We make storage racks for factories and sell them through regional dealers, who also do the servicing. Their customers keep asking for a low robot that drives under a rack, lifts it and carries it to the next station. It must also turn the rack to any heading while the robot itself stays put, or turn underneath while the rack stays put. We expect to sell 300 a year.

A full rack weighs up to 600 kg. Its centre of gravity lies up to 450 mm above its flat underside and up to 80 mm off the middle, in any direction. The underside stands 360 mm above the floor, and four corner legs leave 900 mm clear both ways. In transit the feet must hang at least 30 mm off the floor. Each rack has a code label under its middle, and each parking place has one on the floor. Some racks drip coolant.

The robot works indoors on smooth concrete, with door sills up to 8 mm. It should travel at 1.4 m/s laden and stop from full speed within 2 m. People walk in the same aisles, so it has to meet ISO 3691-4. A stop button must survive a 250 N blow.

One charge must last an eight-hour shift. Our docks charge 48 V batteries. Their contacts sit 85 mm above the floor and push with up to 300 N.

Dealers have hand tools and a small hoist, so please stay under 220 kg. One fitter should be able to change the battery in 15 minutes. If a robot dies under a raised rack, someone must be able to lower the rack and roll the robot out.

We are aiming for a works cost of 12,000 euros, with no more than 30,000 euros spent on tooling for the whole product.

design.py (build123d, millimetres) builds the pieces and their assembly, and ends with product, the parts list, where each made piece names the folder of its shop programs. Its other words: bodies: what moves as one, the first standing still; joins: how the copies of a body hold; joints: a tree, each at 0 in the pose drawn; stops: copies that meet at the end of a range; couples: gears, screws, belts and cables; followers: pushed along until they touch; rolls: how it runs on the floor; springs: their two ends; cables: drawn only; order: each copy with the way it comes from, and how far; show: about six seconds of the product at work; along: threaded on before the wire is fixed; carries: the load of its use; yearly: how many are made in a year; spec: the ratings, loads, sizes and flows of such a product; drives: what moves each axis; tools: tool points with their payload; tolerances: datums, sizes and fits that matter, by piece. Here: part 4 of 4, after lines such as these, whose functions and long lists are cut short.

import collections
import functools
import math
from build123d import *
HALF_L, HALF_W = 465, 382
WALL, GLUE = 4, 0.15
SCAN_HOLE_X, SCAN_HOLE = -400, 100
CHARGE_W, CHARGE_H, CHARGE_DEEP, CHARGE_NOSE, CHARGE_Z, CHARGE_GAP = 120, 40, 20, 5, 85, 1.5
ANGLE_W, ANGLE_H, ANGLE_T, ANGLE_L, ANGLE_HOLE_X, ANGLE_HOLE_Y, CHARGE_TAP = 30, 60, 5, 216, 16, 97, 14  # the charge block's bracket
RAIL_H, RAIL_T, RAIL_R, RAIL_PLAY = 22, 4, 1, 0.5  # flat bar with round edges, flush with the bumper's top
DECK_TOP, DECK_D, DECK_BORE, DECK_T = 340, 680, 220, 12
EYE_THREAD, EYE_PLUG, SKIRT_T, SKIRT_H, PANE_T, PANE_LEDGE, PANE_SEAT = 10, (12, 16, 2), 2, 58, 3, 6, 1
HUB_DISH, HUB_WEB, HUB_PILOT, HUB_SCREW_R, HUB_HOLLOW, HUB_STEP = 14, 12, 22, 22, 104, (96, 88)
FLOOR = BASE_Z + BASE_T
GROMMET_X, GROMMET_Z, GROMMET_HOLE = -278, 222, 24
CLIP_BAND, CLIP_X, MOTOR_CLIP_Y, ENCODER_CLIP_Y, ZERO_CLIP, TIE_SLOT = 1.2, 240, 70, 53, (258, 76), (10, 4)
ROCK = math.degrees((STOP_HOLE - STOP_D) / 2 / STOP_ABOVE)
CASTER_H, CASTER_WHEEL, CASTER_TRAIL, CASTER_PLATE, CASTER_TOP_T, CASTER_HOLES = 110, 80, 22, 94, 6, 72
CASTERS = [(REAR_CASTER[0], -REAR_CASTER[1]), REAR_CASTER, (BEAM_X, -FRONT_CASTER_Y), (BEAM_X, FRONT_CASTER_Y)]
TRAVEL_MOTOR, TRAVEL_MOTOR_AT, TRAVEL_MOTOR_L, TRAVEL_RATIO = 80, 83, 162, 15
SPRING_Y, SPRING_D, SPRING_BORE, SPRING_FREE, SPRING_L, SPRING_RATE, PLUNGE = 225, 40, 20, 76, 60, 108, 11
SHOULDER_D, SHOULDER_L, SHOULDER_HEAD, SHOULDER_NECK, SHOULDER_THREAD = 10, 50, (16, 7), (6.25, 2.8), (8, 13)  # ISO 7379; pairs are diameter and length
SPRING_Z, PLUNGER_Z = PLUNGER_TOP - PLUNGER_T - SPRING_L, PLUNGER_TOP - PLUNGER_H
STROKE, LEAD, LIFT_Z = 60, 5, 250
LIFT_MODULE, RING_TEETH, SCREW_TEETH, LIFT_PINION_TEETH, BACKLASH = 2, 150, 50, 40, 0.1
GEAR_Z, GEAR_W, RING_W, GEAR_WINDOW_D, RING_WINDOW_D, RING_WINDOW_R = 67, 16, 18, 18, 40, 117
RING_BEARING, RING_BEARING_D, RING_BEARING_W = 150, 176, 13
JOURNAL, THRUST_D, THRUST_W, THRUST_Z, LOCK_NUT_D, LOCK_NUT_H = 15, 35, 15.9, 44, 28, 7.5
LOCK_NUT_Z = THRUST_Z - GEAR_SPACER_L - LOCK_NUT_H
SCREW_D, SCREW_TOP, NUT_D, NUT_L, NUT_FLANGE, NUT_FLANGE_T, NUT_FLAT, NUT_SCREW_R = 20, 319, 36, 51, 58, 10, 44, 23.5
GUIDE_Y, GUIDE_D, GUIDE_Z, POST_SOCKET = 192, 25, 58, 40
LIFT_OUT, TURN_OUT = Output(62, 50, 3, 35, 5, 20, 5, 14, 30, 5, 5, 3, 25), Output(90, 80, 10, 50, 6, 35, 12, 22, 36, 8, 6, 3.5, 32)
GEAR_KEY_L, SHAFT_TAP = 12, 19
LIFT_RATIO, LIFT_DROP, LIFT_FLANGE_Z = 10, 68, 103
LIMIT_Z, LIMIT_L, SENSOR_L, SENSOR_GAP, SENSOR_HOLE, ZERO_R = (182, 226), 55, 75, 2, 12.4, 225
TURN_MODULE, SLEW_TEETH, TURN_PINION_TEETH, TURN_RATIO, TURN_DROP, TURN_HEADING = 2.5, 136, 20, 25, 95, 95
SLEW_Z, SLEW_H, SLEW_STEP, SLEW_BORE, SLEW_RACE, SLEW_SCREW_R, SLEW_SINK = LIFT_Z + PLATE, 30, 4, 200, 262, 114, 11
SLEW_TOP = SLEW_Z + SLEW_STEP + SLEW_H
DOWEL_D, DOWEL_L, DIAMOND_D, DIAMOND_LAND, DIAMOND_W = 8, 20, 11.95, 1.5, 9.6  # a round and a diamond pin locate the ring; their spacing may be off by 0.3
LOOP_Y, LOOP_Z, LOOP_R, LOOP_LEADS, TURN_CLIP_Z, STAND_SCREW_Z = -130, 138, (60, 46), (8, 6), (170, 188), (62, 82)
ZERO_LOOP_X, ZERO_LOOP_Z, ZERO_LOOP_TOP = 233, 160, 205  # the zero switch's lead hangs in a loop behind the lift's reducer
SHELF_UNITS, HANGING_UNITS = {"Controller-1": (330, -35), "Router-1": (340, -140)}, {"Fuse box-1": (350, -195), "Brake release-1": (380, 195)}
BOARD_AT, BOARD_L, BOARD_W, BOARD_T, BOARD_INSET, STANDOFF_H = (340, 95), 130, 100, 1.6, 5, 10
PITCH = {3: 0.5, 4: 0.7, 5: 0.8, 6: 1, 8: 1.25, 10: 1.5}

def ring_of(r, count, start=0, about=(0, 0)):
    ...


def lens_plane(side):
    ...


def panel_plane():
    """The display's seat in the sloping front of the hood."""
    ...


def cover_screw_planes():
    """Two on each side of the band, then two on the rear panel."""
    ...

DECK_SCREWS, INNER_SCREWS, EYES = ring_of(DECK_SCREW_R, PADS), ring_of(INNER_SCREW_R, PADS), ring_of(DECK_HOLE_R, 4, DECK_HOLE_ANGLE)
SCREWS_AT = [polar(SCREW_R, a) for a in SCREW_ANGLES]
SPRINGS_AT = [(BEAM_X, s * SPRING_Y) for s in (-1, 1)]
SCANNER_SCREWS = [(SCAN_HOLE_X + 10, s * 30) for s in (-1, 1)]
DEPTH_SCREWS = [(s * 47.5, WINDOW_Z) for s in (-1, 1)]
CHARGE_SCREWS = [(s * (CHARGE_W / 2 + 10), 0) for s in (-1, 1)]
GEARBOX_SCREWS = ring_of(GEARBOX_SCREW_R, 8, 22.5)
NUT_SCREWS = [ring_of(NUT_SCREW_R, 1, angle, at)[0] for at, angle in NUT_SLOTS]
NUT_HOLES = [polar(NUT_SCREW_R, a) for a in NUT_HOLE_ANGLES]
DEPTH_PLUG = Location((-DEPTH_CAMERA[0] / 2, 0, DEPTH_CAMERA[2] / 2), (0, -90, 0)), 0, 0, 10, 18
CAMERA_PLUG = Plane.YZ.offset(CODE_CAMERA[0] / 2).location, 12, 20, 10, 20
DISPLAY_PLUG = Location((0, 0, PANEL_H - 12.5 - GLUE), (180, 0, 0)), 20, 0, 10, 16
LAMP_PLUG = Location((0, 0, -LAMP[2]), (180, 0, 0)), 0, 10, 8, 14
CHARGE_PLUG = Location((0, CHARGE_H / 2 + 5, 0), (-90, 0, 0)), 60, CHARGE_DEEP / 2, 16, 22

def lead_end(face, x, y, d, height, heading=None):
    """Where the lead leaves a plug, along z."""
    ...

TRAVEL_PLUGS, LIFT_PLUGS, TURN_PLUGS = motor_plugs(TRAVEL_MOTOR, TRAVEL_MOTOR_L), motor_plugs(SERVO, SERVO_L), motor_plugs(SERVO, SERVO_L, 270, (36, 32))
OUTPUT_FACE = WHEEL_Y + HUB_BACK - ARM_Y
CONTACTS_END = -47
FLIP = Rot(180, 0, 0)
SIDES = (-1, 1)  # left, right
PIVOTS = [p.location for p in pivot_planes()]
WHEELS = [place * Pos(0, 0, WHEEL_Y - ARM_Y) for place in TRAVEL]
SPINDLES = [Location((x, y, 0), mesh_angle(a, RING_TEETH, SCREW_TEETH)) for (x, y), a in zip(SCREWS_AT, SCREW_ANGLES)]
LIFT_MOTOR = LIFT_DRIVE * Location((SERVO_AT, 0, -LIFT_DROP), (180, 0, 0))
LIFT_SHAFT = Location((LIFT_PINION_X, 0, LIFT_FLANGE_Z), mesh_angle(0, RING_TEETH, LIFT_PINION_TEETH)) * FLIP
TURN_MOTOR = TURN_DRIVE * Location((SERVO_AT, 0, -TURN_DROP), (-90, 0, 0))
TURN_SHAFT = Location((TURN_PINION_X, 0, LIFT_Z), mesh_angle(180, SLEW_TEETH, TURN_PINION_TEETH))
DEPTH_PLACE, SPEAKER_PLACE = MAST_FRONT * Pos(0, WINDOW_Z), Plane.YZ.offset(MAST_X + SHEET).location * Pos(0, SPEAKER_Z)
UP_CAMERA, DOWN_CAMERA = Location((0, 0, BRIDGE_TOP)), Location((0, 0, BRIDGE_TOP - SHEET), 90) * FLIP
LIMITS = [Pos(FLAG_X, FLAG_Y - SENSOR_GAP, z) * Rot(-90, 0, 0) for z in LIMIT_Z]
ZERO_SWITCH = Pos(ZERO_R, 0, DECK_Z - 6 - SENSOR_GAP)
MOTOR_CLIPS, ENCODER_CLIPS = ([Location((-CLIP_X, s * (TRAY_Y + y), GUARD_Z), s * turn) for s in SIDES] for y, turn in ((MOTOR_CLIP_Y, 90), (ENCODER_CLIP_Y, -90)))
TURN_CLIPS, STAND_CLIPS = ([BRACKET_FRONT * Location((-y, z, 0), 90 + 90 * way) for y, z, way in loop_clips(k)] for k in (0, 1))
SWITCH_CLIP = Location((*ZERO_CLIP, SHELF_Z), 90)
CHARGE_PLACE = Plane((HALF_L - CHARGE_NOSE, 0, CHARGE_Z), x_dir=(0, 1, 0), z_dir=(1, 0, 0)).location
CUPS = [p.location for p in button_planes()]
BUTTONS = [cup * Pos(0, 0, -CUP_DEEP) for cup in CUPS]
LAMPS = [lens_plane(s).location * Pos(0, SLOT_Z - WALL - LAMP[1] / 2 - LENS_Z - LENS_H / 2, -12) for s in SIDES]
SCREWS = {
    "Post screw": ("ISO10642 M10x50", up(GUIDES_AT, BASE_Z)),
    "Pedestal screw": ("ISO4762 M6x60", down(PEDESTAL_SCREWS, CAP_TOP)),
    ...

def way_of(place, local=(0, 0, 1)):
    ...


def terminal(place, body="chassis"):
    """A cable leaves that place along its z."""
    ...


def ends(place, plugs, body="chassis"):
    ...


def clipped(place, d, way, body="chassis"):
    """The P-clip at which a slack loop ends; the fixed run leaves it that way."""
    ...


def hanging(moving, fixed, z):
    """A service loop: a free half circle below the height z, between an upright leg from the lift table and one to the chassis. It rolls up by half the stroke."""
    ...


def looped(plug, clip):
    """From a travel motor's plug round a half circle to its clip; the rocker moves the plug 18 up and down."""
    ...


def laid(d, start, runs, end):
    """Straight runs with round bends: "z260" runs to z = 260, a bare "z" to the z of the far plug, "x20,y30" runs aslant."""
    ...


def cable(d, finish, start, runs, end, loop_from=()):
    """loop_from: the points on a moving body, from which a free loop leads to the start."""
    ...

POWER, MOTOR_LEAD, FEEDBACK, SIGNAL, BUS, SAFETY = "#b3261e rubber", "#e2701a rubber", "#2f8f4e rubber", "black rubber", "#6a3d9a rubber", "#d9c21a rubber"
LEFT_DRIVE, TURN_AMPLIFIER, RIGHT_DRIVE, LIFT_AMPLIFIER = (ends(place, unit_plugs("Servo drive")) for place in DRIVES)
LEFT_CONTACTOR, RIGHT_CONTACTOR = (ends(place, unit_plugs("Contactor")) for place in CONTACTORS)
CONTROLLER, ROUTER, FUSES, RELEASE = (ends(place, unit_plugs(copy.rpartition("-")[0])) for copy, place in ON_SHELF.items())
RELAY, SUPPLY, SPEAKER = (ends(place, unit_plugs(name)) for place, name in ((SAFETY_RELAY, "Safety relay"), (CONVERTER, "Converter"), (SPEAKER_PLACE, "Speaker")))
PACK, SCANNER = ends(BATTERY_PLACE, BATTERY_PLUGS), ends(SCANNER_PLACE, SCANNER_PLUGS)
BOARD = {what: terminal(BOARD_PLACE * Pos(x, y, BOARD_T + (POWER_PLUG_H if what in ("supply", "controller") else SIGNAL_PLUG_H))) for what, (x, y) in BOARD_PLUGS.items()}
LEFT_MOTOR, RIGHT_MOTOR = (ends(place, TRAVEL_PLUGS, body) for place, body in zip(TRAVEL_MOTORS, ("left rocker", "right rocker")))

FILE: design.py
LIFTING_MOTOR, TURNING_MOTOR = ends(LIFT_MOTOR, LIFT_PLUGS), ends(TURN_MOTOR, TURN_PLUGS, "lift table")
STAND_LEADS = [clipped(place, d, (0, 0, 1)) for place, d in zip(STAND_CLIPS, LOOP_LEADS)]
TURN_LEADS = [laid(d, TURNING_MOTOR[what], runs, clipped(place, d, (0, 0, 1), "lift table")) for (what, runs), d, place in zip((("motor", "z203 x,y0 y"), ("encoder", "x-260,y145,z218 x,y0 y")), LOOP_LEADS, TURN_CLIPS)]
TURN_LOOPS = [lead + hanging(lead[-1][1], clip[1], LOOP_Z) for lead, clip in zip(TURN_LEADS, STAND_LEADS)]
FRONT_STOP, START_BUTTON, KEY_SWITCH, REAR_STOP = (terminal(place * Pos(0, 0, CONTACTS_END) * FLIP) for place in BUTTONS)
FRONT_EDGE, REAR_EDGE = (("chassis", Vector(s * (HALF_L + RAIL_PLAY + RAIL_T + GLUE), 0, FLOOR + ANGLE_T + 2), Vector(-s, 0, 0)) for s in SIDES)
LOW_SWITCH, HIGH_SWITCH = (terminal(place * Pos(0, 0, -LIMIT_L) * FLIP) for place in LIMITS)
ZERO_LEAD, ZERO_RISE = terminal(ZERO_SWITCH * Pos(0, 0, -SENSOR_L) * FLIP, "lift table"), terminal(Pos(ZERO_LOOP_X, ZERO_CLIP[1], ZERO_LOOP_TOP))
ZERO_LOOP = [ZERO_LEAD, *hanging(ZERO_LEAD[1], ZERO_RISE[1], ZERO_LOOP_Z), ZERO_RISE]
LEFT_LAMP, RIGHT_LAMP = (terminal(place * lead_end(*LAMP_PLUG)) for place in LAMPS)
UP_LEAD, DOWN_LEAD, DEPTH_LEAD, DISPLAY_LEAD, CHARGE_LEAD = (terminal(place * lead_end(*sizes)) for place, sizes in (
    (UP_CAMERA, CAMERA_PLUG), (DOWN_CAMERA, CAMERA_PLUG), (DEPTH_PLACE, DEPTH_PLUG), (panel_plane().location, DISPLAY_PLUG), (CHARGE_PLACE, CHARGE_PLUG)))

# 48 V rail, isolated from the frame: battery, 70 A lasting and 175 A for 10 s > 2 x 10 mm2 > 70 A main fuse > on each side a 50 A fuse, 2 x 6 mm2, a contactor and a chain of two drives.
#   All four motors at their rating take 60 A, and 160 A at their peak, which the drives allow for 2 s; the power plugs bear 100 A, the pack's 175 A. With a load aboard the controller starts at 0.5 and stops at 1 m/s2 at most.
#   Left and right travel motor (750 W, 20 A, 60 A peak), brake and encoder: the front drive of their side, 3 x 2.5 mm2 with brake pair, and an encoder lead.
#   Turn and lift motor (400 W, 10 A, 20 A peak), brake and encoder: the rear drive on the left and on the right, 3 x 1.5 mm2 with brake pair, and an encoder lead.
#   The charge block (30 A, 2 x 4 mm2 and a pilot core) goes to the pack's fused charge port, which the pack switches on only while the dock signals on the pilot contact.
#   The key switch wakes the pack, which reports charge, current, temperatures and faults to the controller on a CAN lead of its own.
# 24 V rail: 5 A fuse > converter, 8 A > interface board, whose minus is bonded to the frame through a board pillar. Each branch has its own fuse there:
#   3.15 A: the controller (1.9 A at most), which feeds and reads depth camera, both code cameras, display and router, and reads the scanner's data;
#   3 A: the safety relay, and through it the scanner, both contactor coils and all four brakes (2.3 A at most);
#   1 A: the drives' logic (0.4 A), on a pair in the CAN lead; 0.5 A: the three switches and the start button; 1 A: lamps and speaker; 0.5 A: the board's own 5 V.
# A shift: a quarter of the time at full speed laden (6 A), a quarter empty (2 A), the rest standing; starts, lifts and turns 0.3 A; the 24 V rail 60 W on average, its brakes
#   and coils being held at a reduced current (1.4 A). That is 3.7 A, and 85% of 36 Ah last 8.3 h.
# Stop: the safety relay reads both stop buttons, both bumper strips and the scanner's two safety outputs. When one trips, it signals the drives on their stop leads, and they ramp
#   down at 1 m/s2, into their braking resistors if the pack is full. At standstill, after 1.7 s at the latest, or as soon as the speed leaves the ramp, it opens both STO channels,
#   the supply of all four brakes, which comes only through its contacts and these leads, and both contactors. From 1.57 m/s the robot stands within 1.5 m, or 1.7 m at a friction of 0.3; the scanner's field reaches 2 m.
#   The stop leads bring the encoders' speeds back, by which the relay picks the field and limits reversing and turning on the spot to 0.1 m/s, which the 16 mm strips can take.
#   Its supply lead carries the start button's reset to it, and its state to the board and so to the controller.
# Dead robot: the knob in the rear panel feeds the wheels' or the lift's brake from the release box's own cells, with STO open; the unpowered drive shorts the lift motor, so that a load sinks slowly.
# The turning motor's two leads and the zero switch's lead are drag-chain grade, and cross the lift's stroke in hanging loops of 7.5 diameters' radius or more.
# The harness is tied to rails and posts, and through the slots of wheel guards, shelf, gear cover and rear wall; leads to hood, band and rear panel have spare length for taking these off.
CABLES = [
    cable(12, POWER, PACK["out"], "y", FUSES["in"]),
    cable(10, POWER, FUSES["left"], "y-250,z192 y,z", LEFT_CONTACTOR["b"]),
    cable(10, POWER, FUSES["right"], "x247 y-140,z119 y150 x278,y240,z192 y,z", RIGHT_CONTACTOR["a"]),
    cable(10, POWER, LEFT_CONTACTOR["a"], "", TURN_AMPLIFIER["power b"]),
    cable(10, POWER, RIGHT_CONTACTOR["b"], "", LIFT_AMPLIFIER["power a"]),
    cable(10, POWER, TURN_AMPLIFIER["power a"], "", LEFT_DRIVE["power b"]),
    cable(10, POWER, LIFT_AMPLIFIER["power b"], "", RIGHT_DRIVE["power a"]),
    cable(9, POWER, CHARGE_LEAD, "x,z", PACK["charge"]),
    cable(4, SIGNAL, KEY_SWITCH, "z225 x415 y x", PACK["key"]),
    cable(5, BUS, PACK["bus"], "z225 y40 x245 y z", CONTROLLER["battery"]),
    *(cable(d, finish, clip, "x", drive[what], looped(motor[what], clip)) for k, (motor, drive) in enumerate(((LEFT_MOTOR, LEFT_DRIVE), (RIGHT_MOTOR, RIGHT_DRIVE)))
      for what, d, finish, clip in (("motor", 10, MOTOR_LEAD, clipped(MOTOR_CLIPS[k], 10, (1, 0, 0))), ("encoder", 6, FEEDBACK, clipped(ENCODER_CLIPS[k], 6, (1, 0, 0))))),
    cable(8, MOTOR_LEAD, STAND_LEADS[0], f"z{GROMMET_Z} x{GROMMET_X + 4},y-250 y-352 x-225,z170 x-100 x-60,y x", TURN_AMPLIFIER["motor"], TURN_LOOPS[0]),
    cable(6, FEEDBACK, STAND_LEADS[1], f"z{GROMMET_Z} x{GROMMET_X - 5},y-225 y-358 x-195,z179 x-170 x-140,y-341 x-105,y-333,z169 x-60 x-30,y x", TURN_AMPLIFIER["encoder"], TURN_LOOPS[1]),
    cable(8, MOTOR_LEAD, LIFTING_MOTOR["motor"], "y215 x330 y290 x260 z175 y x", LIFT_AMPLIFIER["motor"]),
    cable(6, FEEDBACK, LIFTING_MOTOR["encoder"], "y245 z270 x70 y285 z205 y x30 x10,z x", LIFT_AMPLIFIER["encoder"]),
    cable(6, POWER, FUSES["aux"], "z210 x285 y-315 y-330,z y x", SUPPLY["in"]),
    cable(6, POWER, SUPPLY["out"], "x275 y-285 x325 y-195 y-160,z255 y-130 x y35 y70,z275 y", BOARD["supply"]),
    cable(5, POWER, BOARD["controller"], "z x355 z235 y40 x y z", CONTROLLER["supply"]),
    cable(5, POWER, BOARD["relay"], "z260 y160 z225 x330 y200 y230,z y285 x260 y x", RELAY["supply"]),
    cable(6, BUS, CONTROLLER["bus"], "z225 y-180 x335 y-220 y-255,z245 y-285 x290 x245,y x215 x195,z", TURN_AMPLIFIER["bus b"]),
    cable(6, BUS, TURN_AMPLIFIER["bus a"], "", LEFT_DRIVE["bus b"]),
    cable(6, BUS, LEFT_DRIVE["bus a"], "x-295,y-305 x-325 y270 x-315,y295 y", RIGHT_DRIVE["bus b"]),
    cable(6, BUS, RIGHT_DRIVE["bus a"], "", LIFT_AMPLIFIER["bus b"]),
    cable(6, BUS, LIFT_AMPLIFIER["bus a"], "x130 x165,z x195 x230,y305 x260 x295,z240 x350 y130 y95,z y x", BOARD["bus"]),
    cable(6, SAFETY, RELAY["left drives"], "x285 y305 y275,z210 y130 x435 y-160 x275 y-265 y-290,z200 y x225 x195,z", TURN_AMPLIFIER["stop b"]),
    cable(6, SAFETY, TURN_AMPLIFIER["stop a"], "", LEFT_DRIVE["stop b"]),
    cable(6, SAFETY, RELAY["right drives"], "x155 x115,y,z", LIFT_AMPLIFIER["stop a"]),
    cable(6, SAFETY, LIFT_AMPLIFIER["stop b"], "", RIGHT_DRIVE["stop a"]),
    cable(4, SAFETY, RELAY["left coil"], "y350 z180 x255 z210 y315 x275,y285 y40 x255,y10 y-265 z160 y-305 y-325,z170 y x z", LEFT_CONTACTOR["coil"]),
    cable(4, SAFETY, RELAY["right coil"], "x", RIGHT_CONTACTOR["coil"]),
    cable(5, SAFETY, SCANNER["safety"], "x-315 z231 y235 x-325,y260 y285 x-260 z190 y365 x-225 x-200,z180 x180 x215,z x", RELAY["scanner"]),
    cable(4, SAFETY, FRONT_STOP, "z45 x-420 y205 x-400,y235 y280 x-295 z185 x-255 y360 x-225 x-205,z175 x z", RELAY["front stop"]),
    cable(4, SAFETY, REAR_STOP, "z225 x340 y250 y275,z y295 x270 y355 x", RELAY["rear stop"]),
    cable(3, SAFETY, FRONT_EDGE, "x-440 y90 x-395 y185 x-375,y210 y260 x-320 z180 y285 x-250 y355 x-225 x-205,z170 x z", RELAY["front edge"]),
    cable(3, SAFETY, REAR_EDGE, "y157 z210 x295 y280 x275,y305 y360 x250 x225,z x", RELAY["rear edge"]),
    cable(5, SAFETY, RELEASE["out"], "x310 z192 y300 x260,y355,z185 z x", RELAY["release"]),
    cable(5, SIGNAL, ROUTER["net"], "y-175 x370 x335,z235 x y z", CONTROLLER["router"]),
    cable(5, SIGNAL, SCANNER["data"], "x-290 z240 y245 x175 x205,y225 x250 y170 y130,z y105 x,y80 y", CONTROLLER["scanner"]),
    cable(4, SIGNAL, DEPTH_LEAD, "z50 x-415 y60 x-350 x-320,z70 x-245 z100 y90 x225 z190 x245,z220 z y50 x255,y30 y", CONTROLLER["depth"]),
    cable(4, SIGNAL, DISPLAY_LEAD, "y-70 x-340 z230 x-290 y-100 y-120,z240 y-245 x255 y-85 z275 y-50 y-35,z y", CONTROLLER["display"]),
    cable(5, SIGNAL, UP_LEAD, "z97 x100 y x125 x145,z110 x219 z230 x255 z", CONTROLLER["up"]),
    cable(5, SIGNAL, DOWN_LEAD, "z100 x115 x140,z110 x228 y z215 x245,z245 z", CONTROLLER["down"]),
    cable(4, SIGNAL, LOW_SWITCH, "y-310 z210 x-75,z240 z265 y-240 x-45 x-15,z245 x245 z210 y z x", BOARD["low"]),
    cable(4, SIGNAL, HIGH_SWITCH, "z270 y-245 x-45 x-15,z250 x250 y-105 x270,y-75 y-15 y5,z260 y25 x,y50 y", BOARD["high"]),
    cable(4, SIGNAL, clipped(SWITCH_CLIP, 4, (1, 0, 0)), "x292 y160 x256 z263 y x", BOARD["zero"], ZERO_LOOP),
    cable(3, SIGNAL, LEFT_LAMP, "y-245 x-290 z245 x-40 x-20,y-235 x250 y30 y45,z y x", BOARD["left lamp"]),
    cable(3, SIGNAL, RIGHT_LAMP, "y245 x-290 z245 x170 x195,y225 x245 y175 y155,z255 y x", BOARD["right lamp"]),
    cable(4, SIGNAL, SPEAKER["in"], "y60 z75 x-250 z105 y95 x230 z210 y,z235 z x", BOARD["speaker"]),
    cable(4, SIGNAL, START_BUTTON, "x-245 y140 y,z100 y100 x230 z205 y,z235 z x", BOARD["start"]),
]


# ================================================================ Product
STEEL, ALUMINIUM, TRAY_ALUMINIUM = "mild steel S235", "aluminium 6061-T6", "aluminium 5052-H32"
YELLOW, WHITE, BLACK, FRAME_GREY = "#f2bd1d paint", "#e4e5e3 paint", "#18191b paint", "#3a3d42 paint"
UPWARD, DOWNWARD, FORWARD, BACKWARD = [0, 0, 1], [0, 0, -1], [-1, 0, 0], [1, 0, 0]


def made(material, finish, *names):
    return {name: {"folder": name.lower().replace(" ", "_"), "material": material, "finish": finish} for name in names}


def bought(what, material, finish, grams, threads=()):
    return {"bought": what, "material": material, "finish": finish, "grams": grams, **({"threads": list(threads)} if threads else {})}


def thread(points, d, start, end, pitch=None, male=False):
    return [{"male": male, "d": d, "pitch": pitch or PITCH[d], "from": [x, y, start], "to": [x, y, end]} for x, y in points]


def copies(name, first, last=None):
    return [f"{name}-{k}" for k in range(first, (last or first) + 1)]


def share(name, k, each):
    """The k-th lot of that many copies."""
    return copies(name, (k - 1) * each + 1, k * each)


def every(kind):
    return copies(kind, 1, len(SCREWS[kind][1]))


def put(what, way=None, travel=40):
    return {"put": [what] if isinstance(what, str) else what, **({"from": list(way), "travel": travel} if way else {})}


def group(name, steps, way, travel):
    return [{"group": name, "steps": steps}, put("@" + name, way, travel)]


def against(way):
    return [-v for v in way]


AXIS = [(0, 0)]
TRAVEL_UNIT = "right-angle planetary gear motor 15:1 with flange output, 48 V 750 W servo, brake and encoder"
LIFT_UNIT = "right-angle planetary gear motor 10:1, 48 V 400 W servo, brake and encoder"
TURN_UNIT = "right-angle planetary gear motor 25:1, size 90 with 22 mm shaft, 3250 N radial, 48 V 400 W servo, brake and encoder"
CASTER_UNIT = "twin-wheel swivel castor 80, polyurethane, top plate 94 x 94, 300 kg"
BALL_SCREW_UNIT = "ball screw and nut 20 x 5 with wipers, flange tapped M6, thread 236 long, 15.2 kN"
SLEWING_UNIT = "four-point slewing bearing 200 x 345 x 34, sealed, 136 outer teeth of module 2.5, 270 kN"
GEAR_BEARING = "thin section bearing 150 x 176 x 13, four-point, sealed both sides, 23 kN"
THRUST_BEARING = "double-row angular contact ball bearing 3202-2RS, 15 x 35 x 15.9"
STOP_UNIT = "emergency stop button 22 mm, 30 mm head, twist release, 2 NC"
START_UNIT = "mushroom push button 22 mm, 30 mm head, white, 1 NO, 24 V"
KEY_UNIT = "key selector switch 22 mm, 2 positions, 1 NO, 48 V"
SCANNER_UNIT = "safety laser scanner 270 degrees, PL d, protective field 3 m, two safety outputs and Ethernet, 24 V 4 W"
DEPTH_UNIT, CHARGE_UNIT = "stereo depth camera, USB 5 V 2 W", "charging contact block, 2 poles and pilot, 60 V 30 A"
BUTTON_THREAD = thread(AXIS, 22, -13, -0.5, 1.5, True)

PIECES = {
    **made("structural steel S355", FRAME_GREY, "Base", "Rocker arm", "Rocker tail", "Front beam", "Caster plate"),
    **made(STEEL, FRAME_GREY, "Long rib", "Cross rib", "Battery runner", "Frame foot", "Frame post", "Rear foot", "Rear post", "Side rail", "Cross rail", "Hood boss", "Pivot boss"),
    **made(STEEL, FRAME_GREY, "Side wall", "Front wall", "Rear wall", "Nose rib", "Post socket", "Battery guide", "Boss arm"),
    **made(STEEL, BLACK, "Bumper rail", "Sensor mast", "Camera bridge", "Pinion guard"),
    **made(STEEL, "zinc steel", "Cover bracket", "Panel bracket", "Limit flag", "Lead bracket", "Bearing cap", "End washer"),
    **made("structural steel S355", "zinc steel", "Guide cap", "Button fork"),
    **made("free-cutting steel 11SMnPb30", "zinc steel", "Gear spacer", "Spring post"),
    **made("alloy steel 42CrMo4", "bright steel", "Pivot pin"),
    **made("alloy steel 42CrMo4", "blackened steel", "Plunger"),
    **made("hardened shaft steel", "ground steel", "Guide post"),
    **made("steel C45", "blackened steel", "Ring gear", "Screw gear", "Lift pinion"),
    **made("case-hardening steel 16MnCr5", "blackened steel", "Turn pinion"),
    **made(ALUMINIUM, "aluminium", "Pivot seat", "Wheel hub", "Pedestal", "Screw housing", "Pillar", "Drive pillar", "Motor plate", "Lift plate", "Spacer ring", "Charge bracket"),
    **made(ALUMINIUM, BLACK, "Deck"),
    **made(TRAY_ALUMINIUM, "aluminium", "Drive tray", "Shelf", "Gear cover", "Lead stand"),
    **made(TRAY_ALUMINIUM, BLACK, "Wheel guard", "Deck skirt"),
    **made("aluminium 6063-T6", "aluminium", "Gutter"),
    **made("TPU", "#26272a plastic", "Tyre"),
    **made("rubber NBR", "#2c2d2f rubber", "Plain pad", "Leading pad", "Trailing pad"),
    **made("foam", "black foam", "Battery pad"),
    **made("ABS", YELLOW, "Hood", "Slot floor", "Slot roof", "Slot wall", "Screw cup"),
    **made("ABS", WHITE, "Band", "Rear panel"),
    **made("ABS", "#c9cacc plastic", "Bezel", "Window frame", "Button cup"),
    "Stop cup": {"folder": "button_cup", "material": "ABS", "finish": "#d9a514 plastic"},
    **made("acetal (POM)", "black plastic", "Cover bush"),
    **made("acrylic", "#8a1420 plastic", "Left lens", "Right lens"),
    **made("acrylic", "clear", "Deck pane"),
    **made("FR4", "green", "Interface board"),
    **{kind: {"bought": standard} for kind, (standard, places) in SCREWS.items()},
    **{kind: {"bought": SCREWS[kind][0], "finish": "blackened steel"} for kind in ("Cover screw", "Spacer screw", "Deck screw", "Pad screw")},
    "Wheel screw": {"bought": SCREWS["Wheel screw"][0], "finish": "zinc steel"},
    "Nut washer": {"bought": "ISO7089 M6"},
    "Hood washer": bought("large or penny washer ISO7093 M6, 18 x 1.6, zinc steel", "mild steel", "zinc steel", 3),
    "Turn washer": bought("large washer ISO7094 M8, 28 x 3, zinc steel", "mild steel", "zinc steel", 13),
    "Eye plug": bought("extra low head socket screw M10 x 12, head 16 x 2, black", "steel", "blackened steel", 9, thread(AXIS, EYE_THREAD, 0, -EYE_PLUG[0], male=True)),
    "Stop pin": bought("hardened dowel pin 16 m6 x 120, steel, DIN 6325", "bearing steel", "ground steel", 188),
    "Beam spring": bought(f"compression die spring ISO 10243, blue, {SPRING_D} x {SPRING_BORE}, ground ends, free length {SPRING_FREE}, {SPRING_RATE} N/mm", "spring steel", "#2455a4 paint", 230),
    "Shoulder screw": bought("shoulder screw 10 x 50, M8, ISO 7379, 12.9", "alloy steel 12.9", "blackened steel", 45, thread(AXIS, SHOULDER_THREAD[0], -SHOULDER_NECK[1], -SHOULDER_THREAD[1], male=True)),
    "Slewing dowel": {"bought": f"ISO2338 {DOWEL_D}x{DOWEL_L}"},
    "Diamond pin": bought(f"diamond locating pin with shoulder, shank {DOWEL_D} m6, head {DIAMOND_D}, {DOWEL_L} long, hardened and ground", "bearing steel", "ground steel", 9),
    "Pivot bush": bought("flanged composite bush 25 x 28 x 21.5, flange 35", "mild steel strip with sintered bronze and PTFE lining", "tin-plated steel", 24),
    "Pin circlip": {**bought("shaft circlip DIN 471 25 x 1.2, groove 23.9 x 1.3", "spring steel", "blackened steel", 2), "flexible": True},
    "Bore circlip": {**bought("bore circlip DIN 472 35 x 1.5, groove 37 x 1.6", "spring steel", "blackened steel", 4), "flexible": True},
    "Gear key": bought("round-ended feather key 5 x 5, 12 long", "steel C45", "bright steel", 2),
    "Pinion key": bought("round-ended feather key 5 x 5, 25 long", "steel C45", "bright steel", 5),
    "Turn key": bought("round-ended feather key 6 x 6, 32 long", "steel C45", "bright steel", 9),
    "Lock nut": bought("self-locking slotted shaft nut GUK, M15 x 1, 28 across", "steel", "zinc steel", 20, thread(AXIS, JOURNAL, 0, LOCK_NUT_H, 1)),
    "Switch nut": bought("proximity switch's fixing nut M12x1, 17 across flats, 4 high", "brass", "nickel", 4, thread(AXIS, 12, 0, 4, 1)),
    "Button nut": bought("fixing ring M22 x 1.5 for panel buttons", "pa6", "grey plastic", 4, thread(AXIS, 22, 0, 6, 1.5)),
    "Standoff": bought("brass board pillar M3, 10 high, with a 6 mm stud", "brass", "brass", 2, thread(AXIS, 3, STANDOFF_H, 2) + thread(AXIS, 3, 0, -6, male=True)),
    "Grommet": {**bought("open cable grommet for a 24 mm hole in 4 mm plate, bore 19", "rubber EPDM", "black rubber", 3), "flexible": True},
    **{f"{name} lead clip": {**bought(f"nylon P-clip {d} mm, 10 wide, M4, black", "pa6", "black plastic", 1), "flexible": True} for name, d in (("Motor", 10), ("Turn", 8), ("Encoder", 6), ("Switch", 4))},
    "Caster top": bought(CASTER_UNIT, "steel", "zinc steel", 470),
    "Caster fork": bought(CASTER_UNIT, "steel", "zinc steel", 640),
    "Caster wheels": bought(CASTER_UNIT, "polyurethane", "#b4471e plastic", 700),
    "Travel reducer": bought(TRAVEL_UNIT, "aluminium", "aluminium", 2900, thread(GEARBOX_SCREWS, 6, 0, -18)),
    "Travel motor": bought(TRAVEL_UNIT, "aluminium", BLACK, 3200),
    "Travel output": bought(TRAVEL_UNIT, "steel", "bright steel", 1200, thread(ring_of(HUB_SCREW_R, 6), 8, OUTPUT_FACE, OUTPUT_FACE - 18)),
    **{f"{name} reducer": bought(unit, "aluminium", "aluminium", grams, thread(ring_of(out.screw_r, 4, 45), out.thread, 0, -14)) for name, unit, out, grams in (("Lift", LIFT_UNIT, LIFT_OUT, 1400), ("Turn", TURN_UNIT, TURN_OUT, 3600))},
    **{f"{name} motor": bought(unit, "aluminium", BLACK, 1700) for name, unit in (("Lift", LIFT_UNIT), ("Turn", TURN_UNIT))},
    **{f"{name} shaft": bought(unit, "steel", "bright steel", grams, thread(AXIS, out.tap, out.shoulder + out.length, out.shoulder + out.length - SHAFT_TAP)) for name, unit, out, grams in (("Lift", LIFT_UNIT, LIFT_OUT, 110), ("Turn", TURN_UNIT, TURN_OUT, 390))},
    "Ball screw": bought(BALL_SCREW_UNIT, "bearing steel", "bright steel", 610, thread(AXIS, JOURNAL, LOCK_NUT_Z - 1.5, THRUST_Z - 3, 1, True)),
    "Ball nut": bought(BALL_SCREW_UNIT, "bearing steel", "grey steel", 340, thread(NUT_HOLES, 6, 0, -NUT_FLANGE_T)),
    "Ball bush": bought("long linear ball bush 25 x 40 x 112, round flange 62 with a pilot 8 long, 1560 N, 3140 N static", "bearing steel", "ground steel", 620),
    "Gear bearing inner": bought(GEAR_BEARING, "bearing steel", "ground steel", 195),
    "Gear bearing outer": bought(GEAR_BEARING, "bearing steel", "ground steel", 270),
    "Thrust bearing inner": bought(THRUST_BEARING, "bearing steel", "ground steel", 28),
    "Thrust bearing outer": bought(THRUST_BEARING, "bearing steel", "ground steel", 38),
    "Slewing inner ring": bought(SLEWING_UNIT, "alloy steel", "bright steel", 4800),
    "Slewing outer ring": bought(SLEWING_UNIT, "alloy steel", "grey steel", 8200, thread(DECK_SCREWS, 6, SLEW_H, SLEW_H - 16)),
    "Bumper strip": bought("self-adhesive safety edge 24 x 16, EPDM, 8k2, with end caps and lead", "rubber EPDM", "#23252c rubber", 420),
    "Battery": bought("lithium iron phosphate battery 48 V 36 Ah, 70 A, 175 A peak, with protection board, thermistors, fused charge switch and CAN", "steel", "#2b5aa0 paint", 16000),
    "Servo drive": bought("servo drive 48 V 20 A, 60 A peak, CAN, STO, brake output, built-in braking resistor", "aluminium", BLACK, 520),
    "Safety relay": bought("configurable two-channel safety relay 24 V, PL d, for stop buttons, 8k2 edges, scanner and safe speed, with delayed outputs", "PC", "#e0b400 plastic", 350),
    "Brake release": bought("brake release box with extended selector knob and its own protected cells, 24 V 1 A", "ABS", "grey plastic", 260),
    "Converter": bought("isolated DC converter 48 V to 24 V 8 A", "aluminium", "aluminium", 330),
    "Controller": bought("fanless robot controller 24 V 25 W, with inertial sensor, CAN, Ethernet and USB", "aluminium", "#565b63 paint", 900),
    "Router": bought("5G router with built-in aerials, powered over Ethernet, 24 V 6 W", "PC", "grey plastic", 180),
    "Contactor": bought("two-pole DC contactor 60 V 100 A with precharge, coil 24 V", "PA6", "black plastic", 260),
    "Fuse box": bought("fuse box 58 V with main fuse 70 A, two fuses 50 A and control fuse 5 A", "PA6", "black plastic", 220),
    "Speaker": bought("warning speaker with its own tone and amplifier, 24 V 3 W", "ABS", "black plastic", 70),

    "Scanner base": bought(SCANNER_UNIT, "aluminium", "#101a38 paint", 520, thread([(x - SCAN_HOLE_X, y) for x, y in SCANNER_SCREWS], 4, 0, 8)),
    "Scanner head": bought(SCANNER_UNIT, "PC", "#0f3b4c plastic", 40),
    "Depth camera": bought(DEPTH_UNIT, "aluminium", "aluminium", 105, thread([(y, 0) for y, z in DEPTH_SCREWS], 4, 0, 9)),
    "Depth camera glass": bought(DEPTH_UNIT, "glass", "black plastic", 8),
    "Code camera": bought("code-reading camera with light ring, powered over Ethernet, 24 V 3 W", "aluminium", "#8d9096 paint", 130),
    **{name: bought(f"inductive proximity switch M12 x 1, {length} long, 24 V, 4 mm range", "brass", "nickel", 30, thread(AXIS, 12, 4 - length, -1, 1, True)) for name, length in (("Proximity switch", SENSOR_L), ("Limit switch", LIMIT_L))},
    "Display": bought("dot matrix status display, USB 5 V 1 W", "glass", "#6f6b76 plastic", 80),
    "Lamp": bought("self-adhesive LED signal lamp module 24 V 2 W", "PC", "white plastic", 25),
    **{f"{name} body": bought(unit, "pa6", "black plastic", 14, BUTTON_THREAD) for name, unit in (("Stop", STOP_UNIT), ("Start", START_UNIT), ("Key switch", KEY_UNIT))},
    **{f"{name} contacts": bought(unit, "pa6", "grey plastic", 28) for name, unit in (("Stop", STOP_UNIT), ("Start", START_UNIT), ("Key switch", KEY_UNIT))},
    "Stop head": bought(STOP_UNIT, "pa6", "#c23a32 plastic", 9),
    "Start head": bought(START_UNIT, "pa6", "white plastic", 9),
    "Key switch head": bought(KEY_UNIT, "brass", "nickel", 25),
    "Charge block": bought(CHARGE_UNIT, "PA6", "black plastic", 220, thread(CHARGE_SCREWS, 5, -CHARGE_DEEP, CHARGE_TAP - CHARGE_DEEP)),
    **{f"{pole} contact": bought(CHARGE_UNIT, "copper", "copper", grams) for pole, grams in (("Plus", 25), ("Minus", 25), ("Pilot", 3))},
}

SIDE_NAMES, CASTER_CARRIERS = ("left", "right"), ("left rocker", "right rocker", "front beam", "front beam")
SLEW_PINS = ["Slewing dowel-1", "Diamond pin-1"]
PAD_COPIES = [f"{name} pad-{k}" for name in ("Leading", "Plain", "Trailing") for k in range(1, 5)]


def caster_mount(k):
    return [f"Caster plate-{k}", f"Caster top-{k}", *share("Caster screw", k, 4)]


NUT_WASHERS = copies("Nut washer", 1, len(NUT_SCREWS))
BODIES = {
    "chassis": ["Base-1"],
    **{f"{side} rocker": [f"Rocker arm-{k}", f"Rocker tail-{k}", f"Pivot boss-{k}", *share("Pivot bush", k, 2), *caster_mount(k), f"Travel reducer-{k}", f"Travel motor-{k}", *share("Gearbox screw", k, 8)] for k, side in enumerate(SIDE_NAMES, 1)},
    **{f"{side} wheel": [f"Travel output-{k}", f"Wheel hub-{k}", f"Tyre-{k}", *share("Wheel screw", k, 6)] for k, side in enumerate(SIDE_NAMES, 1)},
    "front beam": ["Front beam-1", "Pivot boss-3", *share("Pivot bush", 3, 2), *caster_mount(3), *caster_mount(4)],
    **{f"{side} plunger": [f"Plunger-{k}", f"Shoulder screw-{k}"] for k, side in enumerate(SIDE_NAMES, 1)},
    **{f"caster fork {k}": [f"Caster fork-{k}"] for k in range(1, 5)},
    **{f"caster wheels {k}": [f"Caster wheels-{k}"] for k in range(1, 5)},
    "lift pinion": ["Lift shaft-1", "Pinion key-1", "Lift pinion-1", "End washer-1", "Lift pinion screw-1"],
    "ring gear": ["Ring gear-1", "Gear bearing outer-1"],
    **{f"lift screw {k}": [f"{name}-{k}" for name in ("Ball screw", "Gear key", "Screw gear", "Gear spacer", "Thrust bearing inner", "Lock nut")] + [f"Gear spacer-{k + 4}"] for k in range(1, 5)},
    "lift table": ["Lift plate-1", *copies("Ball nut", 1, 4), *NUT_WASHERS, *every("Nut screw"), *copies("Ball bush", 1, 2), *every("Ball bush screw"), "Limit flag-1", *every("Flag screw"), "Turn reducer-1", "Turn motor-1",
                   *every("Turn reducer screw"), *SLEW_PINS, "Slewing inner ring-1", *every("Slewing screw"), "Pinion guard-1", *every("Pinion guard screw"), "Proximity switch-1", *copies("Switch nut", 5, 6),
                   "Lead bracket-1", "Turn lead clip-1", "Encoder lead clip-3", *copies("Clip screw", 6, 7)],
    "turn pinion": ["Turn shaft-1", "Turn key-1", "Turn pinion-1", "Turn washer-1", "Turn pinion screw-1"],
    "deck": ["Slewing outer ring-1", "Spacer ring-1", "Deck pane-1", "Deck-1", "Deck skirt-1", *copies("Eye plug", 1, 4), "Zero mark screw-1", *every("Spacer screw"), *every("Deck screw"), *PAD_COPIES, *every("Pad screw")],
}

# Welds in steel are MAG fillets; the deck's skirt is TIG-stitched from inside. Plastic covers are bonded with methacrylate and filled before painting.
JOINS = [
    *(["Base-1", f"{name}-{k}", "weld"] for name in ("Side wall", "Post socket", "Cross rib", "Long rib", "Nose rib", "Battery runner", "Battery guide") for k in (1, 2)),
    *(["Base-1", rail, "weld"] for rail in copies("Bumper rail", 1, 4)),
    *([wall, other, "weld"] for wall in ("Front wall-1", "Rear wall-1") for other in ("Base-1", *copies("Side wall", 1, 2), *copies("Long rib", 1, 2))),
    *([f"Side wall-{k}", other, "weld"] for k in (1, 2) for other in (f"Post socket-{k}", *copies("Cross rib", 1, 2))),
    *([f"Nose rib-{k}", "Front wall-1", "weld"] for k in (1, 2)),
    *([f"Bumper strip-{k}", rail, "glue"] for k in (1, 2) for rail in share("Bumper rail", k, 2)),
    *([f"{name} post-{k}", other, "weld"] for name in ("Frame", "Rear") for k in (1, 2) for other in (f"{name} foot-{k}", f"Side rail-{k}")),
    *(["Cross rail-1", other, "weld"] for other in ("Side rail-1", "Side rail-2", *copies("Hood boss", 1, 2))),
    *([f"Boss arm-{k}", other, "weld"] for k in (1, 2) for other in (f"Side rail-{k}", f"Hood boss-{k + 2}")),
    *([f"{a}-{k}", f"{b}-{k}", "weld"] for k in (1, 2) for a, b in (("Rocker arm", "Pivot boss"), ("Rocker tail", "Pivot boss"), ("Rocker tail", "Caster plate"))),
    ["Deck skirt-1", "Deck-1", "weld"],
    ["Deck pane-1", "Spacer ring-1", "glue"],
    *(["Front beam-1", other, "weld"] for other in ("Pivot boss-3", "Caster plate-3", "Caster plate-4")),
    # Wrapped bushes are sold oversize for an H7 bore; they are drawn at the bore's size
    *([bush, f"Pivot boss-{k}", "press"] for k in (1, 2, 3) for bush in share("Pivot bush", k, 2)),
    *([f"Stop pin-{k}", seat, "press"] for k in (1, 2, 3) for seat in share("Pivot seat", k, 2)),
    *([f"Spring post-{k}", "Base-1", "press"] for k in (1, 2)),
    *([f"Pin circlip-{k}", f"Pivot pin-{k}", "snap"] for k in (1, 2, 3)),
    *([f"Bore circlip-{k}", f"Screw housing-{k}", "snap"] for k in range(1, 5)),
    *([f"Tyre-{k}", f"Wheel hub-{k}", "overmould"] for k in (1, 2)),
    ["Gear bearing outer-1", "Ring gear-1", "press"],
    *([pin, "Lift plate-1", "press"] for pin in SLEW_PINS),
    *([pad, "Deck-1", "glue"] for pad in PAD_COPIES),
    ["Battery pad-1", "Shelf-1", "glue"],
    ["Grommet-1", "Drive tray-1", "snap"],
    # The block's maker pots the contacts in
    *([f"{pole} contact-1", "Charge block-1", "glue"] for pole in ("Plus", "Minus", "Pilot")),
    *([f"{name} cup-{k}", panel, "glue"] for name in ("Stop", "Button") for k, panel in ((1, "Band-1"), (2, "Hood-1"))),
    *([name, "Hood-1", "glue"] for name in ("Slot roof-1", "Slot floor-1", "Left lens-1", "Right lens-1", "Bezel-1", *copies("Screw cup", 1, 4))),
    *(["Slot wall-1", name, "glue"] for name in ("Slot roof-1", "Slot floor-1")),
    *([f"Lamp-{k}", "Slot floor-1", "glue"] for k in (1, 2)),
    ["Display-1", "Bezel-1", "glue"],
    ["Window frame-1", "Band-1", "glue"],
]


def hinge(name, on, at, axis, moves=None, **more):
    return {"name": name, "type": "hinge", "on": on, "moves": moves or name, "at": list(at), "axis": axis, **more}


SWINGS = ("left rocker", "right rocker", "front beam")
JOINTS = [
    # Rockers and beam are set by the floor under their wheels
    *(hinge(name, "chassis", p.position, axis, range=[-ROCK, ROCK], holds_by="load") for name, p, axis in zip(SWINGS, PIVOTS, ([0, 1, 0], [0, 1, 0], [1, 0, 0]))),
    *({"name": f"{side} plunger", "type": "slide", "on": "chassis", "moves": f"{side} plunger", "at": [x, y, SPRING_Z], "axis": UPWARD, "range": [-PLUNGE, 0]} for side, (x, y) in zip(SIDE_NAMES, SPRINGS_AT)),
    *(hinge(f"{side} wheel", f"{side} rocker", p.position, [0, 1, 0]) for side, p in zip(SIDE_NAMES, WHEELS)),
    *(hinge(f"caster fork {k}", on, (x, y, CASTER_H - 12), UPWARD) for k, (on, (x, y)) in enumerate(zip(CASTER_CARRIERS, CASTERS), 1)),
    *(hinge(f"caster wheels {k}", f"caster fork {k}", (x + CASTER_TRAIL, y, CASTER_WHEEL / 2), [0, 1, 0]) for k, (x, y) in enumerate(CASTERS, 1)),
    # The switches trip 10 above the lower and 6 under the upper stop; from there the drive creeps by its encoder, and halts 0.5 short of the stop.
    {"name": "lift", "type": "slide", "on": "chassis", "moves": "lift table", "at": [0, GUIDE_Y, LIFT_Z], "axis": UPWARD, "range": [0, STROKE]},
    *(hinge(f"lift screw {k}", "chassis", (x, y, THRUST_Z), UPWARD) for k, (x, y) in enumerate(SCREWS_AT, 1)),
    hinge("ring gear", "chassis", (0, 0, GEAR_Z), UPWARD),
    hinge("lift pinion", "chassis", LIFT_SHAFT.position, UPWARD),
    hinge("turntable", "lift table", (0, 0, SLEW_TOP - SLEW_H / 2), UPWARD, "deck"),
    hinge("turn pinion", "lift table", TURN_SHAFT.position, UPWARD),
]

COUPLES = [
    {"follows": "lift screw 1", "drive": "lift", "ratio": -360 / LEAD, "between": ["Ball screw-1", "Ball nut-1"], "unit": True},
    {"follows": "ring gear", "drive": "lift screw 1", "ratio": -SCREW_TEETH / RING_TEETH, "between": ["Ring gear-1", "Screw gear-1"]},
    *({"follows": f"lift screw {k}", "drive": "ring gear", "ratio": -RING_TEETH / SCREW_TEETH, "between": [f"Screw gear-{k}", "Ring gear-1"]} for k in (2, 3, 4)),
    {"follows": "lift pinion", "drive": "ring gear", "ratio": -RING_TEETH / LIFT_PINION_TEETH, "between": ["Lift pinion-1", "Ring gear-1"]},
    {"follows": "turn pinion", "drive": "turntable", "ratio": -SLEW_TEETH / TURN_PINION_TEETH, "between": ["Turn pinion-1", "Slewing outer ring-1"]},
]

# Servos: 3000 rpm; 2.39 N m (750 W) or 1.27 N m (400 W), three times that at the peak. Lift and turn drives are held to twice their rating.
RPM, TRAVEL_TORQUE, SERVO_TORQUE = 3000, 2.39, 1.27
LIFT_GEARING, TURN_GEARING = LIFT_RATIO * SCREW_TEETH / LIFT_PINION_TEETH, TURN_RATIO * SLEW_TEETH / TURN_PINION_TEETH


def drive(joint, by, rated, overload, speed):
    return {"joint": joint, "by": by, "rated": round(rated), "peak": round(rated * overload), "speed": round(speed), "brake": True}


DRIVEN = [
    *(drive(f"{side} wheel", [f"Travel reducer-{k}", f"Travel output-{k}"], TRAVEL_TORQUE * TRAVEL_RATIO * 0.92, 3, 6 * RPM / TRAVEL_RATIO) for k, side in enumerate(SIDE_NAMES, 1)),
    drive("lift", ["Lift reducer-1", "Lift shaft-1"], SERVO_TORQUE * LIFT_GEARING * 0.75 * 2000 * math.pi / LEAD, 2, RPM / 60 / LIFT_GEARING * LEAD),
    drive("turntable", ["Turn reducer-1", "Turn shaft-1"], SERVO_TORQUE * TURN_GEARING * 0.85, 2, 6 * RPM / TURN_GEARING),
]


def screw_unit(k):
    spindle = [put([f"Ball screw-{k}", f"Ball nut-{k}"]), put(f"Gear key-{k}", way_of(SPINDLES[k - 1], (1, 0, 0)), 15), put(f"Screw gear-{k}", DOWNWARD, 55), put(f"Gear spacer-{k}", DOWNWARD)]
    steps = [put(f"Screw housing-{k}"), put([f"Thrust bearing outer-{k}", f"Thrust bearing inner-{k}"], UPWARD), put(f"Bore circlip-{k}", UPWARD, 15), *group(f"spindle {k}", spindle, UPWARD, 45), put(f"Gear spacer-{k + 4}", DOWNWARD, 25), put(f"Lock nut-{k}", DOWNWARD, 20)]
    return group(f"screw unit {k}", steps, UPWARD, 70)


def pinion_steps(name, key, washer, shaft):
    return [put(key, way_of(shaft, (1, 0, 0)), 6), put(f"{name} pinion-1", way_of(shaft), 45), put(washer, way_of(shaft), 10), put(f"{name} pinion screw-1", way_of(shaft))]


def gear_motor(name, k=1, output="shaft"):
    return [f"{name} reducer-{k}", f"{name} motor-{k}", f"{name} {output}-{k}"]


def caster_steps(k):
    return [put([f"Caster top-{k}", f"Caster fork-{k}", f"Caster wheels-{k}"], DOWNWARD), put(share("Caster screw", k, 4), DOWNWARD, 25)]


def pivot_steps(k, between):
    """Bushes, then what the swinging link carries, then seats and pins."""
    out, (bush, inner_bush), (seat, inner_seat) = way_of(PIVOTS[k - 1]), share("Pivot bush", k, 2), share("Pivot seat", k, 2)
    return [put(bush, out), put(inner_bush, against(out)), *between, put(seat, out, 60), put(inner_seat, against(out)), put(f"Pivot pin-{k}", out, 150), put(f"Pin circlip-{k}", against(out), 15), put(f"Stop pin-{k}", out, 140)]


def rocker(k):
    out = way_of(PIVOTS[k - 1])
    carried = [put(gear_motor("Travel", k, "output"), against(out), 70), put(share("Gearbox screw", k, 8), out), *group(f"wheel {k}", [put(f"Wheel hub-{k}"), {"put": [f"Tyre-{k}"], "in_place": "poured"}], out, 60), put(share("Wheel screw", k, 6), out), *caster_steps(k)]
    return group(f"rocker {k}", [put(f"Rocker arm-{k}"), put(f"Pivot boss-{k}", against(out)), put(f"Rocker tail-{k}", against(out)), put(f"Caster plate-{k}", DOWNWARD), *pivot_steps(k, carried)], UPWARD, 320)


def spring_unit(k):
    """Squeezed in a vice while its screw goes in, then pressed into the base."""
    return group(f"spring unit {k}", [put(f"Spring post-{k}"), put(f"Beam spring-{k}", UPWARD), put(f"Plunger-{k}", UPWARD), put(f"Shoulder screw-{k}", DOWNWARD, 90)], UPWARD, 60)


def tray(k):
    out = [0, SIDES[k - 1], 0]
    steps = [put(f"Drive tray-{k}"), put([*share("Servo drive", k, 2), f"Contactor-{k}", ("Converter-1", "Safety relay-1")[k - 1]], out), put(share("Drive screw", k, 8), out),
             *group(f"guard {k}", [put(f"Wheel guard-{k}"), put([f"Motor lead clip-{k}", f"Encoder lead clip-{k}"], UPWARD), put(share("Clip screw", k, 2), UPWARD)], DOWNWARD, 100), put(share("Guard screw", k, 2), against(out))]
    if k == 1:
        steps += [put("Grommet-1", out), put(copies("Limit switch", 1, 2), out, 60), put(["Switch nut-1", "Switch nut-3"], against(out), 50), put(["Switch nut-2", "Switch nut-4"], out, 50)]
    return [*group(f"tray {k}", steps, out, 160), put(share("Tray screw", k, 4), out)]


def button(k, cup, name, copy=1):
    out = way_of(CUPS[k - 1])
    return [put(cup, out), put([f"{name} body-{copy}", f"{name} head-{copy}"], out, 60), put(f"Button nut-{k}", against(out), 20), put(f"{name} contacts-{copy}", against(out), 20)]


ORDER = [
    put("Base-1"), put(copies("Side wall", 1, 2), UPWARD), put(["Front wall-1", "Rear wall-1", *copies("Post socket", 1, 2)], UPWARD, 90), put(copies("Cross rib", 1, 2), UPWARD, 70), put(copies("Long rib", 1, 2), UPWARD, 90),
    put([*copies("Nose rib", 1, 2), *copies("Battery runner", 1, 2)], UPWARD, 70), put(copies("Battery guide", 1, 2), UPWARD), put(share("Bumper rail", 1, 2), DOWNWARD), put(share("Bumper rail", 2, 2), DOWNWARD),
    *spring_unit(1), *spring_unit(2),
    put(copies("Guide post", 1, 2), UPWARD, 90), put(every("Post screw"), DOWNWARD, 60), put(copies("Drive pillar", 1, 4), UPWARD, 70), put(every("Pillar foot screw"), DOWNWARD),
    put("Pedestal-1", UPWARD), *group("ring gear", [put("Ring gear-1"), put(["Gear bearing outer-1", "Gear bearing inner-1"], DOWNWARD)], UPWARD, 260), put("Bearing cap-1", UPWARD), put(every("Pedestal screw"), UPWARD, 70),
    *(step for k in range(1, 5) for step in screw_unit(k)), put(every("Housing screw"), UPWARD, 70),
    *group("cameras", [put("Camera bridge-1"), put("Code camera-1", UPWARD), put("Code camera-2", DOWNWARD, 90), put(copies("Camera screw", 1, 2), UPWARD, 15), put(copies("Camera screw", 3, 4), DOWNWARD, 15)], UPWARD, 60), put(every("Bridge screw"), UPWARD),
    put(copies("Pillar", 1, 4), UPWARD, 70), put("Gear cover-1", UPWARD, 240), put(every("Gear cover screw"), UPWARD, 75),
    {"group": "lift drive", "steps": [put("Motor plate-1"), put(gear_motor("Lift"), UPWARD, 50), put(every("Lift reducer screw"), DOWNWARD), *pinion_steps("Lift", "Pinion key-1", "End washer-1", LIFT_SHAFT)]},
    {"put": ["@lift drive"], "path": [[0, 0, 25], [13, 0, 0], [0, 0, 260]]}, put(every("Pillar screw"), UPWARD, 85),
    *group("lead stand", [put("Lead stand-1"), put(["Turn lead clip-2", "Encoder lead clip-4"], FORWARD), put(copies("Clip screw", 8, 9), FORWARD)], FORWARD, 20), put(every("Stand screw"), FORWARD, 20),
    *rocker(1), *rocker(2),
    *group("front beam", [put("Front beam-1"), put("Pivot boss-3", FORWARD, 60), put(copies("Caster plate", 3, 4), DOWNWARD), *pivot_steps(3, caster_steps(3) + caster_steps(4))], UPWARD, 130), put(every("Seat screw"), UPWARD),
    *group("front sensors", [put("Sensor mast-1"), put(["Scanner base-1", "Scanner head-1"], UPWARD), put(every("Scanner screw"), DOWNWARD, 15), put(["Depth camera-1", "Depth camera glass-1"], FORWARD), put(every("Depth camera screw"), BACKWARD, 15),
                             put("Speaker-1", BACKWARD, 90), put(every("Speaker screw"), BACKWARD, 15)], UPWARD, 130),
    put([*copies("Button fork", 1, 2), *copies("Cover bracket", 1, 6), *copies("Panel bracket", 1, 2)], UPWARD), put(every("Base screw"), UPWARD, 20),
    *group("lift table", [put("Lift plate-1"), put(SLEW_PINS, UPWARD), put(copies("Ball bush", 1, 2), DOWNWARD), put(every("Ball bush screw"), DOWNWARD), put(gear_motor("Turn"), DOWNWARD, 60), put(every("Turn reducer screw"), UPWARD),
                          *pinion_steps("Turn", "Turn key-1", "Turn washer-1", TURN_SHAFT), put("Limit flag-1", UPWARD, 100), put(copies("Flag screw", 1, 2), UPWARD), put("Lead bracket-1", DOWNWARD), put(copies("Flag screw", 3, 4), DOWNWARD),
                          put(["Turn lead clip-1", "Encoder lead clip-3"], FORWARD), put(copies("Clip screw", 6, 7), FORWARD), put("Proximity switch-1", UPWARD), put("Switch nut-5", DOWNWARD, 20), put("Switch nut-6", UPWARD, 65)], UPWARD, 200),
    put(NUT_WASHERS, UPWARD), put(every("Nut screw"), UPWARD), put(copies("Guide cap", 1, 2), UPWARD), put(every("Guide cap screw"), UPWARD),
    put(["Slewing inner ring-1", "Slewing outer ring-1"], UPWARD, 70), put(every("Slewing screw"), UPWARD, 50), put("Pinion guard-1", UPWARD, 60), put(every("Pinion guard screw"), UPWARD, 60),
    *group("frame", [put("Side rail-1"), put("Cross rail-1", UPWARD), put("Side rail-2", [0, 1, 0]), put(copies("Boss arm", 1, 2), UPWARD), put([*copies("Frame post", 1, 2), *copies("Rear post", 1, 2)], DOWNWARD),
                     put([*copies("Frame foot", 1, 2), *copies("Rear foot", 1, 2)], DOWNWARD), put(copies("Hood boss", 1, 4), UPWARD)], UPWARD, 300),
    put(every("Foot screw"), UPWARD, 25), *tray(1), *tray(2),
    *group("shelf", [put("Shelf-1"), put(["Battery pad-1", *HANGING_UNITS], DOWNWARD), put(copies("Shelf unit screw", 5, 8), DOWNWARD), put([*SHELF_UNITS, *copies("Standoff", 1, 4), "Switch lead clip-1"], UPWARD),
                     put([*copies("Shelf unit screw", 1, 4), "Clip screw-5"], UPWARD), put("Interface board-1", UPWARD), put(every("Board screw"), UPWARD)], BACKWARD, 230),
    put(share("Shelf screw", 1, 2), [0, -1, 0]), put(share("Shelf screw", 2, 2), [0, 1, 0]), put("Gutter-1", UPWARD, 70), put(every("Gutter screw"), UPWARD),
    *group("band", [put("Band-1"), put("Window frame-1", FORWARD, 15), *button(1, "Stop cup-1", "Stop"), *button(2, "Button cup-1", "Start")], UPWARD, 300),
    *(put(f"{name}-{k}", plane.z_dir, 20) for k, plane in enumerate(cover_screw_planes()[:4], 1) for name in ("Cover bush", "Cover screw")),
    put("Bumper strip-1", UPWARD), put("Bumper strip-2", UPWARD),
    *group("deck", [put("Deck-1"), put("Deck skirt-1", DOWNWARD), *group("spacer", [put("Spacer ring-1"), put("Deck pane-1", UPWARD)], DOWNWARD, 70), put(every("Spacer screw"), UPWARD, 30), put("Zero mark screw-1", DOWNWARD, 20),
                    put(copies("Eye plug", 1, 4), UPWARD, 20)], UPWARD, 80), put(every("Deck screw"), UPWARD, 60), put(PAD_COPIES, UPWARD, 10), put(every("Pad screw"), UPWARD, 20),
    # Hood, battery, charge block and rear panel come last, as each comes off for service with all else in place
    *group("hood", [put("Hood-1"), put(copies("Screw cup", 1, 4), UPWARD, 20), put("Slot roof-1", DOWNWARD, 140), put("Slot wall-1", FORWARD, 220), put("Slot floor-1", DOWNWARD, 90), put("Left lens-1", lens_plane(-1).z_dir, 15), put("Right lens-1", lens_plane(1).z_dir, 15), put(copies("Lamp", 1, 2), DOWNWARD, 80),
                    *group("display", [put("Bezel-1"), put("Display-1", -panel_plane().z_dir, 20)], panel_plane().z_dir, 30), *button(3, "Button cup-2", "Key switch"), *button(4, "Stop cup-2", "Stop", 2)], UPWARD, 210),
    put(copies("Hood washer", 1, 4), UPWARD), put(every("Hood screw"), UPWARD),
    put("Battery-1", BACKWARD, 280), put(every("Battery screw"), UPWARD),
    {"group": "charge block", "steps": [put("Charge bracket-1"), put(["Charge block-1", "Plus contact-1", "Minus contact-1", "Pilot contact-1"], BACKWARD), put(every("Charge screw"), FORWARD)]},
    {"put": ["@charge block"], "path": [[0, 0, 15], [80, 0, 0]]}, put(every("Charge bracket screw"), UPWARD), put("Rear panel-1", BACKWARD, 130),
    *(put(f"{name}-{k}", plane.z_dir, 20) for k, plane in enumerate(cover_screw_planes()[4:], 5) for name in ("Cover bush", "Cover screw")),
]

PAYLOAD = 600
product = {
    "name": "Under-ride lifting robot with turntable, 600 kg",
    "yearly": 300,
    "pieces": PIECES,
    "bodies": BODIES,
    "joins": JOINS,
    "joints": JOINTS,
    "stops": [
        {"joint": "lift", "at": 0, "between": ["Ball bush-2", "Post socket-2"]},
        {"joint": "lift", "at": STROKE, "between": ["Lift plate-1", "Guide cap-2"]},
        *({"joint": name, "at": s * ROCK, "between": [link, f"Stop pin-{k}"]} for k, (name, link) in enumerate(zip(SWINGS, ("Rocker arm-1", "Rocker arm-2", "Front beam-1")), 1) for s in SIDES),
        *({"joint": f"{side} plunger", "at": end, "between": [f"{name}-{k}", f"Spring post-{k}"]} for k, side in enumerate(SIDE_NAMES, 1) for name, end in (("Shoulder screw", 0), ("Plunger", -PLUNGE))),
    ],
    "followers": [{"joint": f"{side} plunger", "between": [f"Plunger-{k}", "Front beam-1"], "toward": 1} for k, side in enumerate(SIDE_NAMES, 1)],
    "springs": [{"copy": f"Beam spring-{k}", "from": ["chassis", [x, y, SPRING_Z]], "to": [f"{side} plunger", [x, y, SPRING_Z + SPRING_L]]} for k, (side, (x, y)) in enumerate(zip(SIDE_NAMES, SPRINGS_AT), 1)],
    "couples": COUPLES,
    "drives": DRIVEN,
    "tools": [{"on": "Deck-1", "at": [0, 0, DECK_TOP], "payload_kg": PAYLOAD}],
    "rolls": {"along": FORWARD, "wheels": [["left wheel", "Tyre-1"], ["right wheel", "Tyre-2"], *([f"caster wheels {k}", f"Caster wheels-{k}"] for k in range(1, 5))]},
    "carries": [{"on": PAD_COPIES, "newtons": round(PAYLOAD * 9.81)}],
    "tolerances": {"Ring gear": {"features": [{"at": [0, 0, RING_BEARING_W / 2], "size": "H6"}]}},
    "cables": CABLES,
    "order": ORDER,
    "show": [
        {"move": {"roll": 350}, "seconds": 1.2},
        {"move": {"lift": STROKE}, "seconds": 1.5},
        {"move": {"turntable": 180}, "seconds": 1.8},
        {"move": {"roll": 0}, "seconds": 1.2},
        {"move": {"lift": 0}, "seconds": 1.3},
    ],
    "spec": {"size": [971, 805, DECK_TOP], "grams": 170000, "volts": 48, "run_hours": 8,
             "loads": [*({"on": f"Stop head-{k}", "newtons": 250, "way": against(way_of(cup))} for k, cup in enumerate(CUPS[::3], 1)), {"on": "Charge block-1", "newtons": 300, "way": FORWARD}]},
}
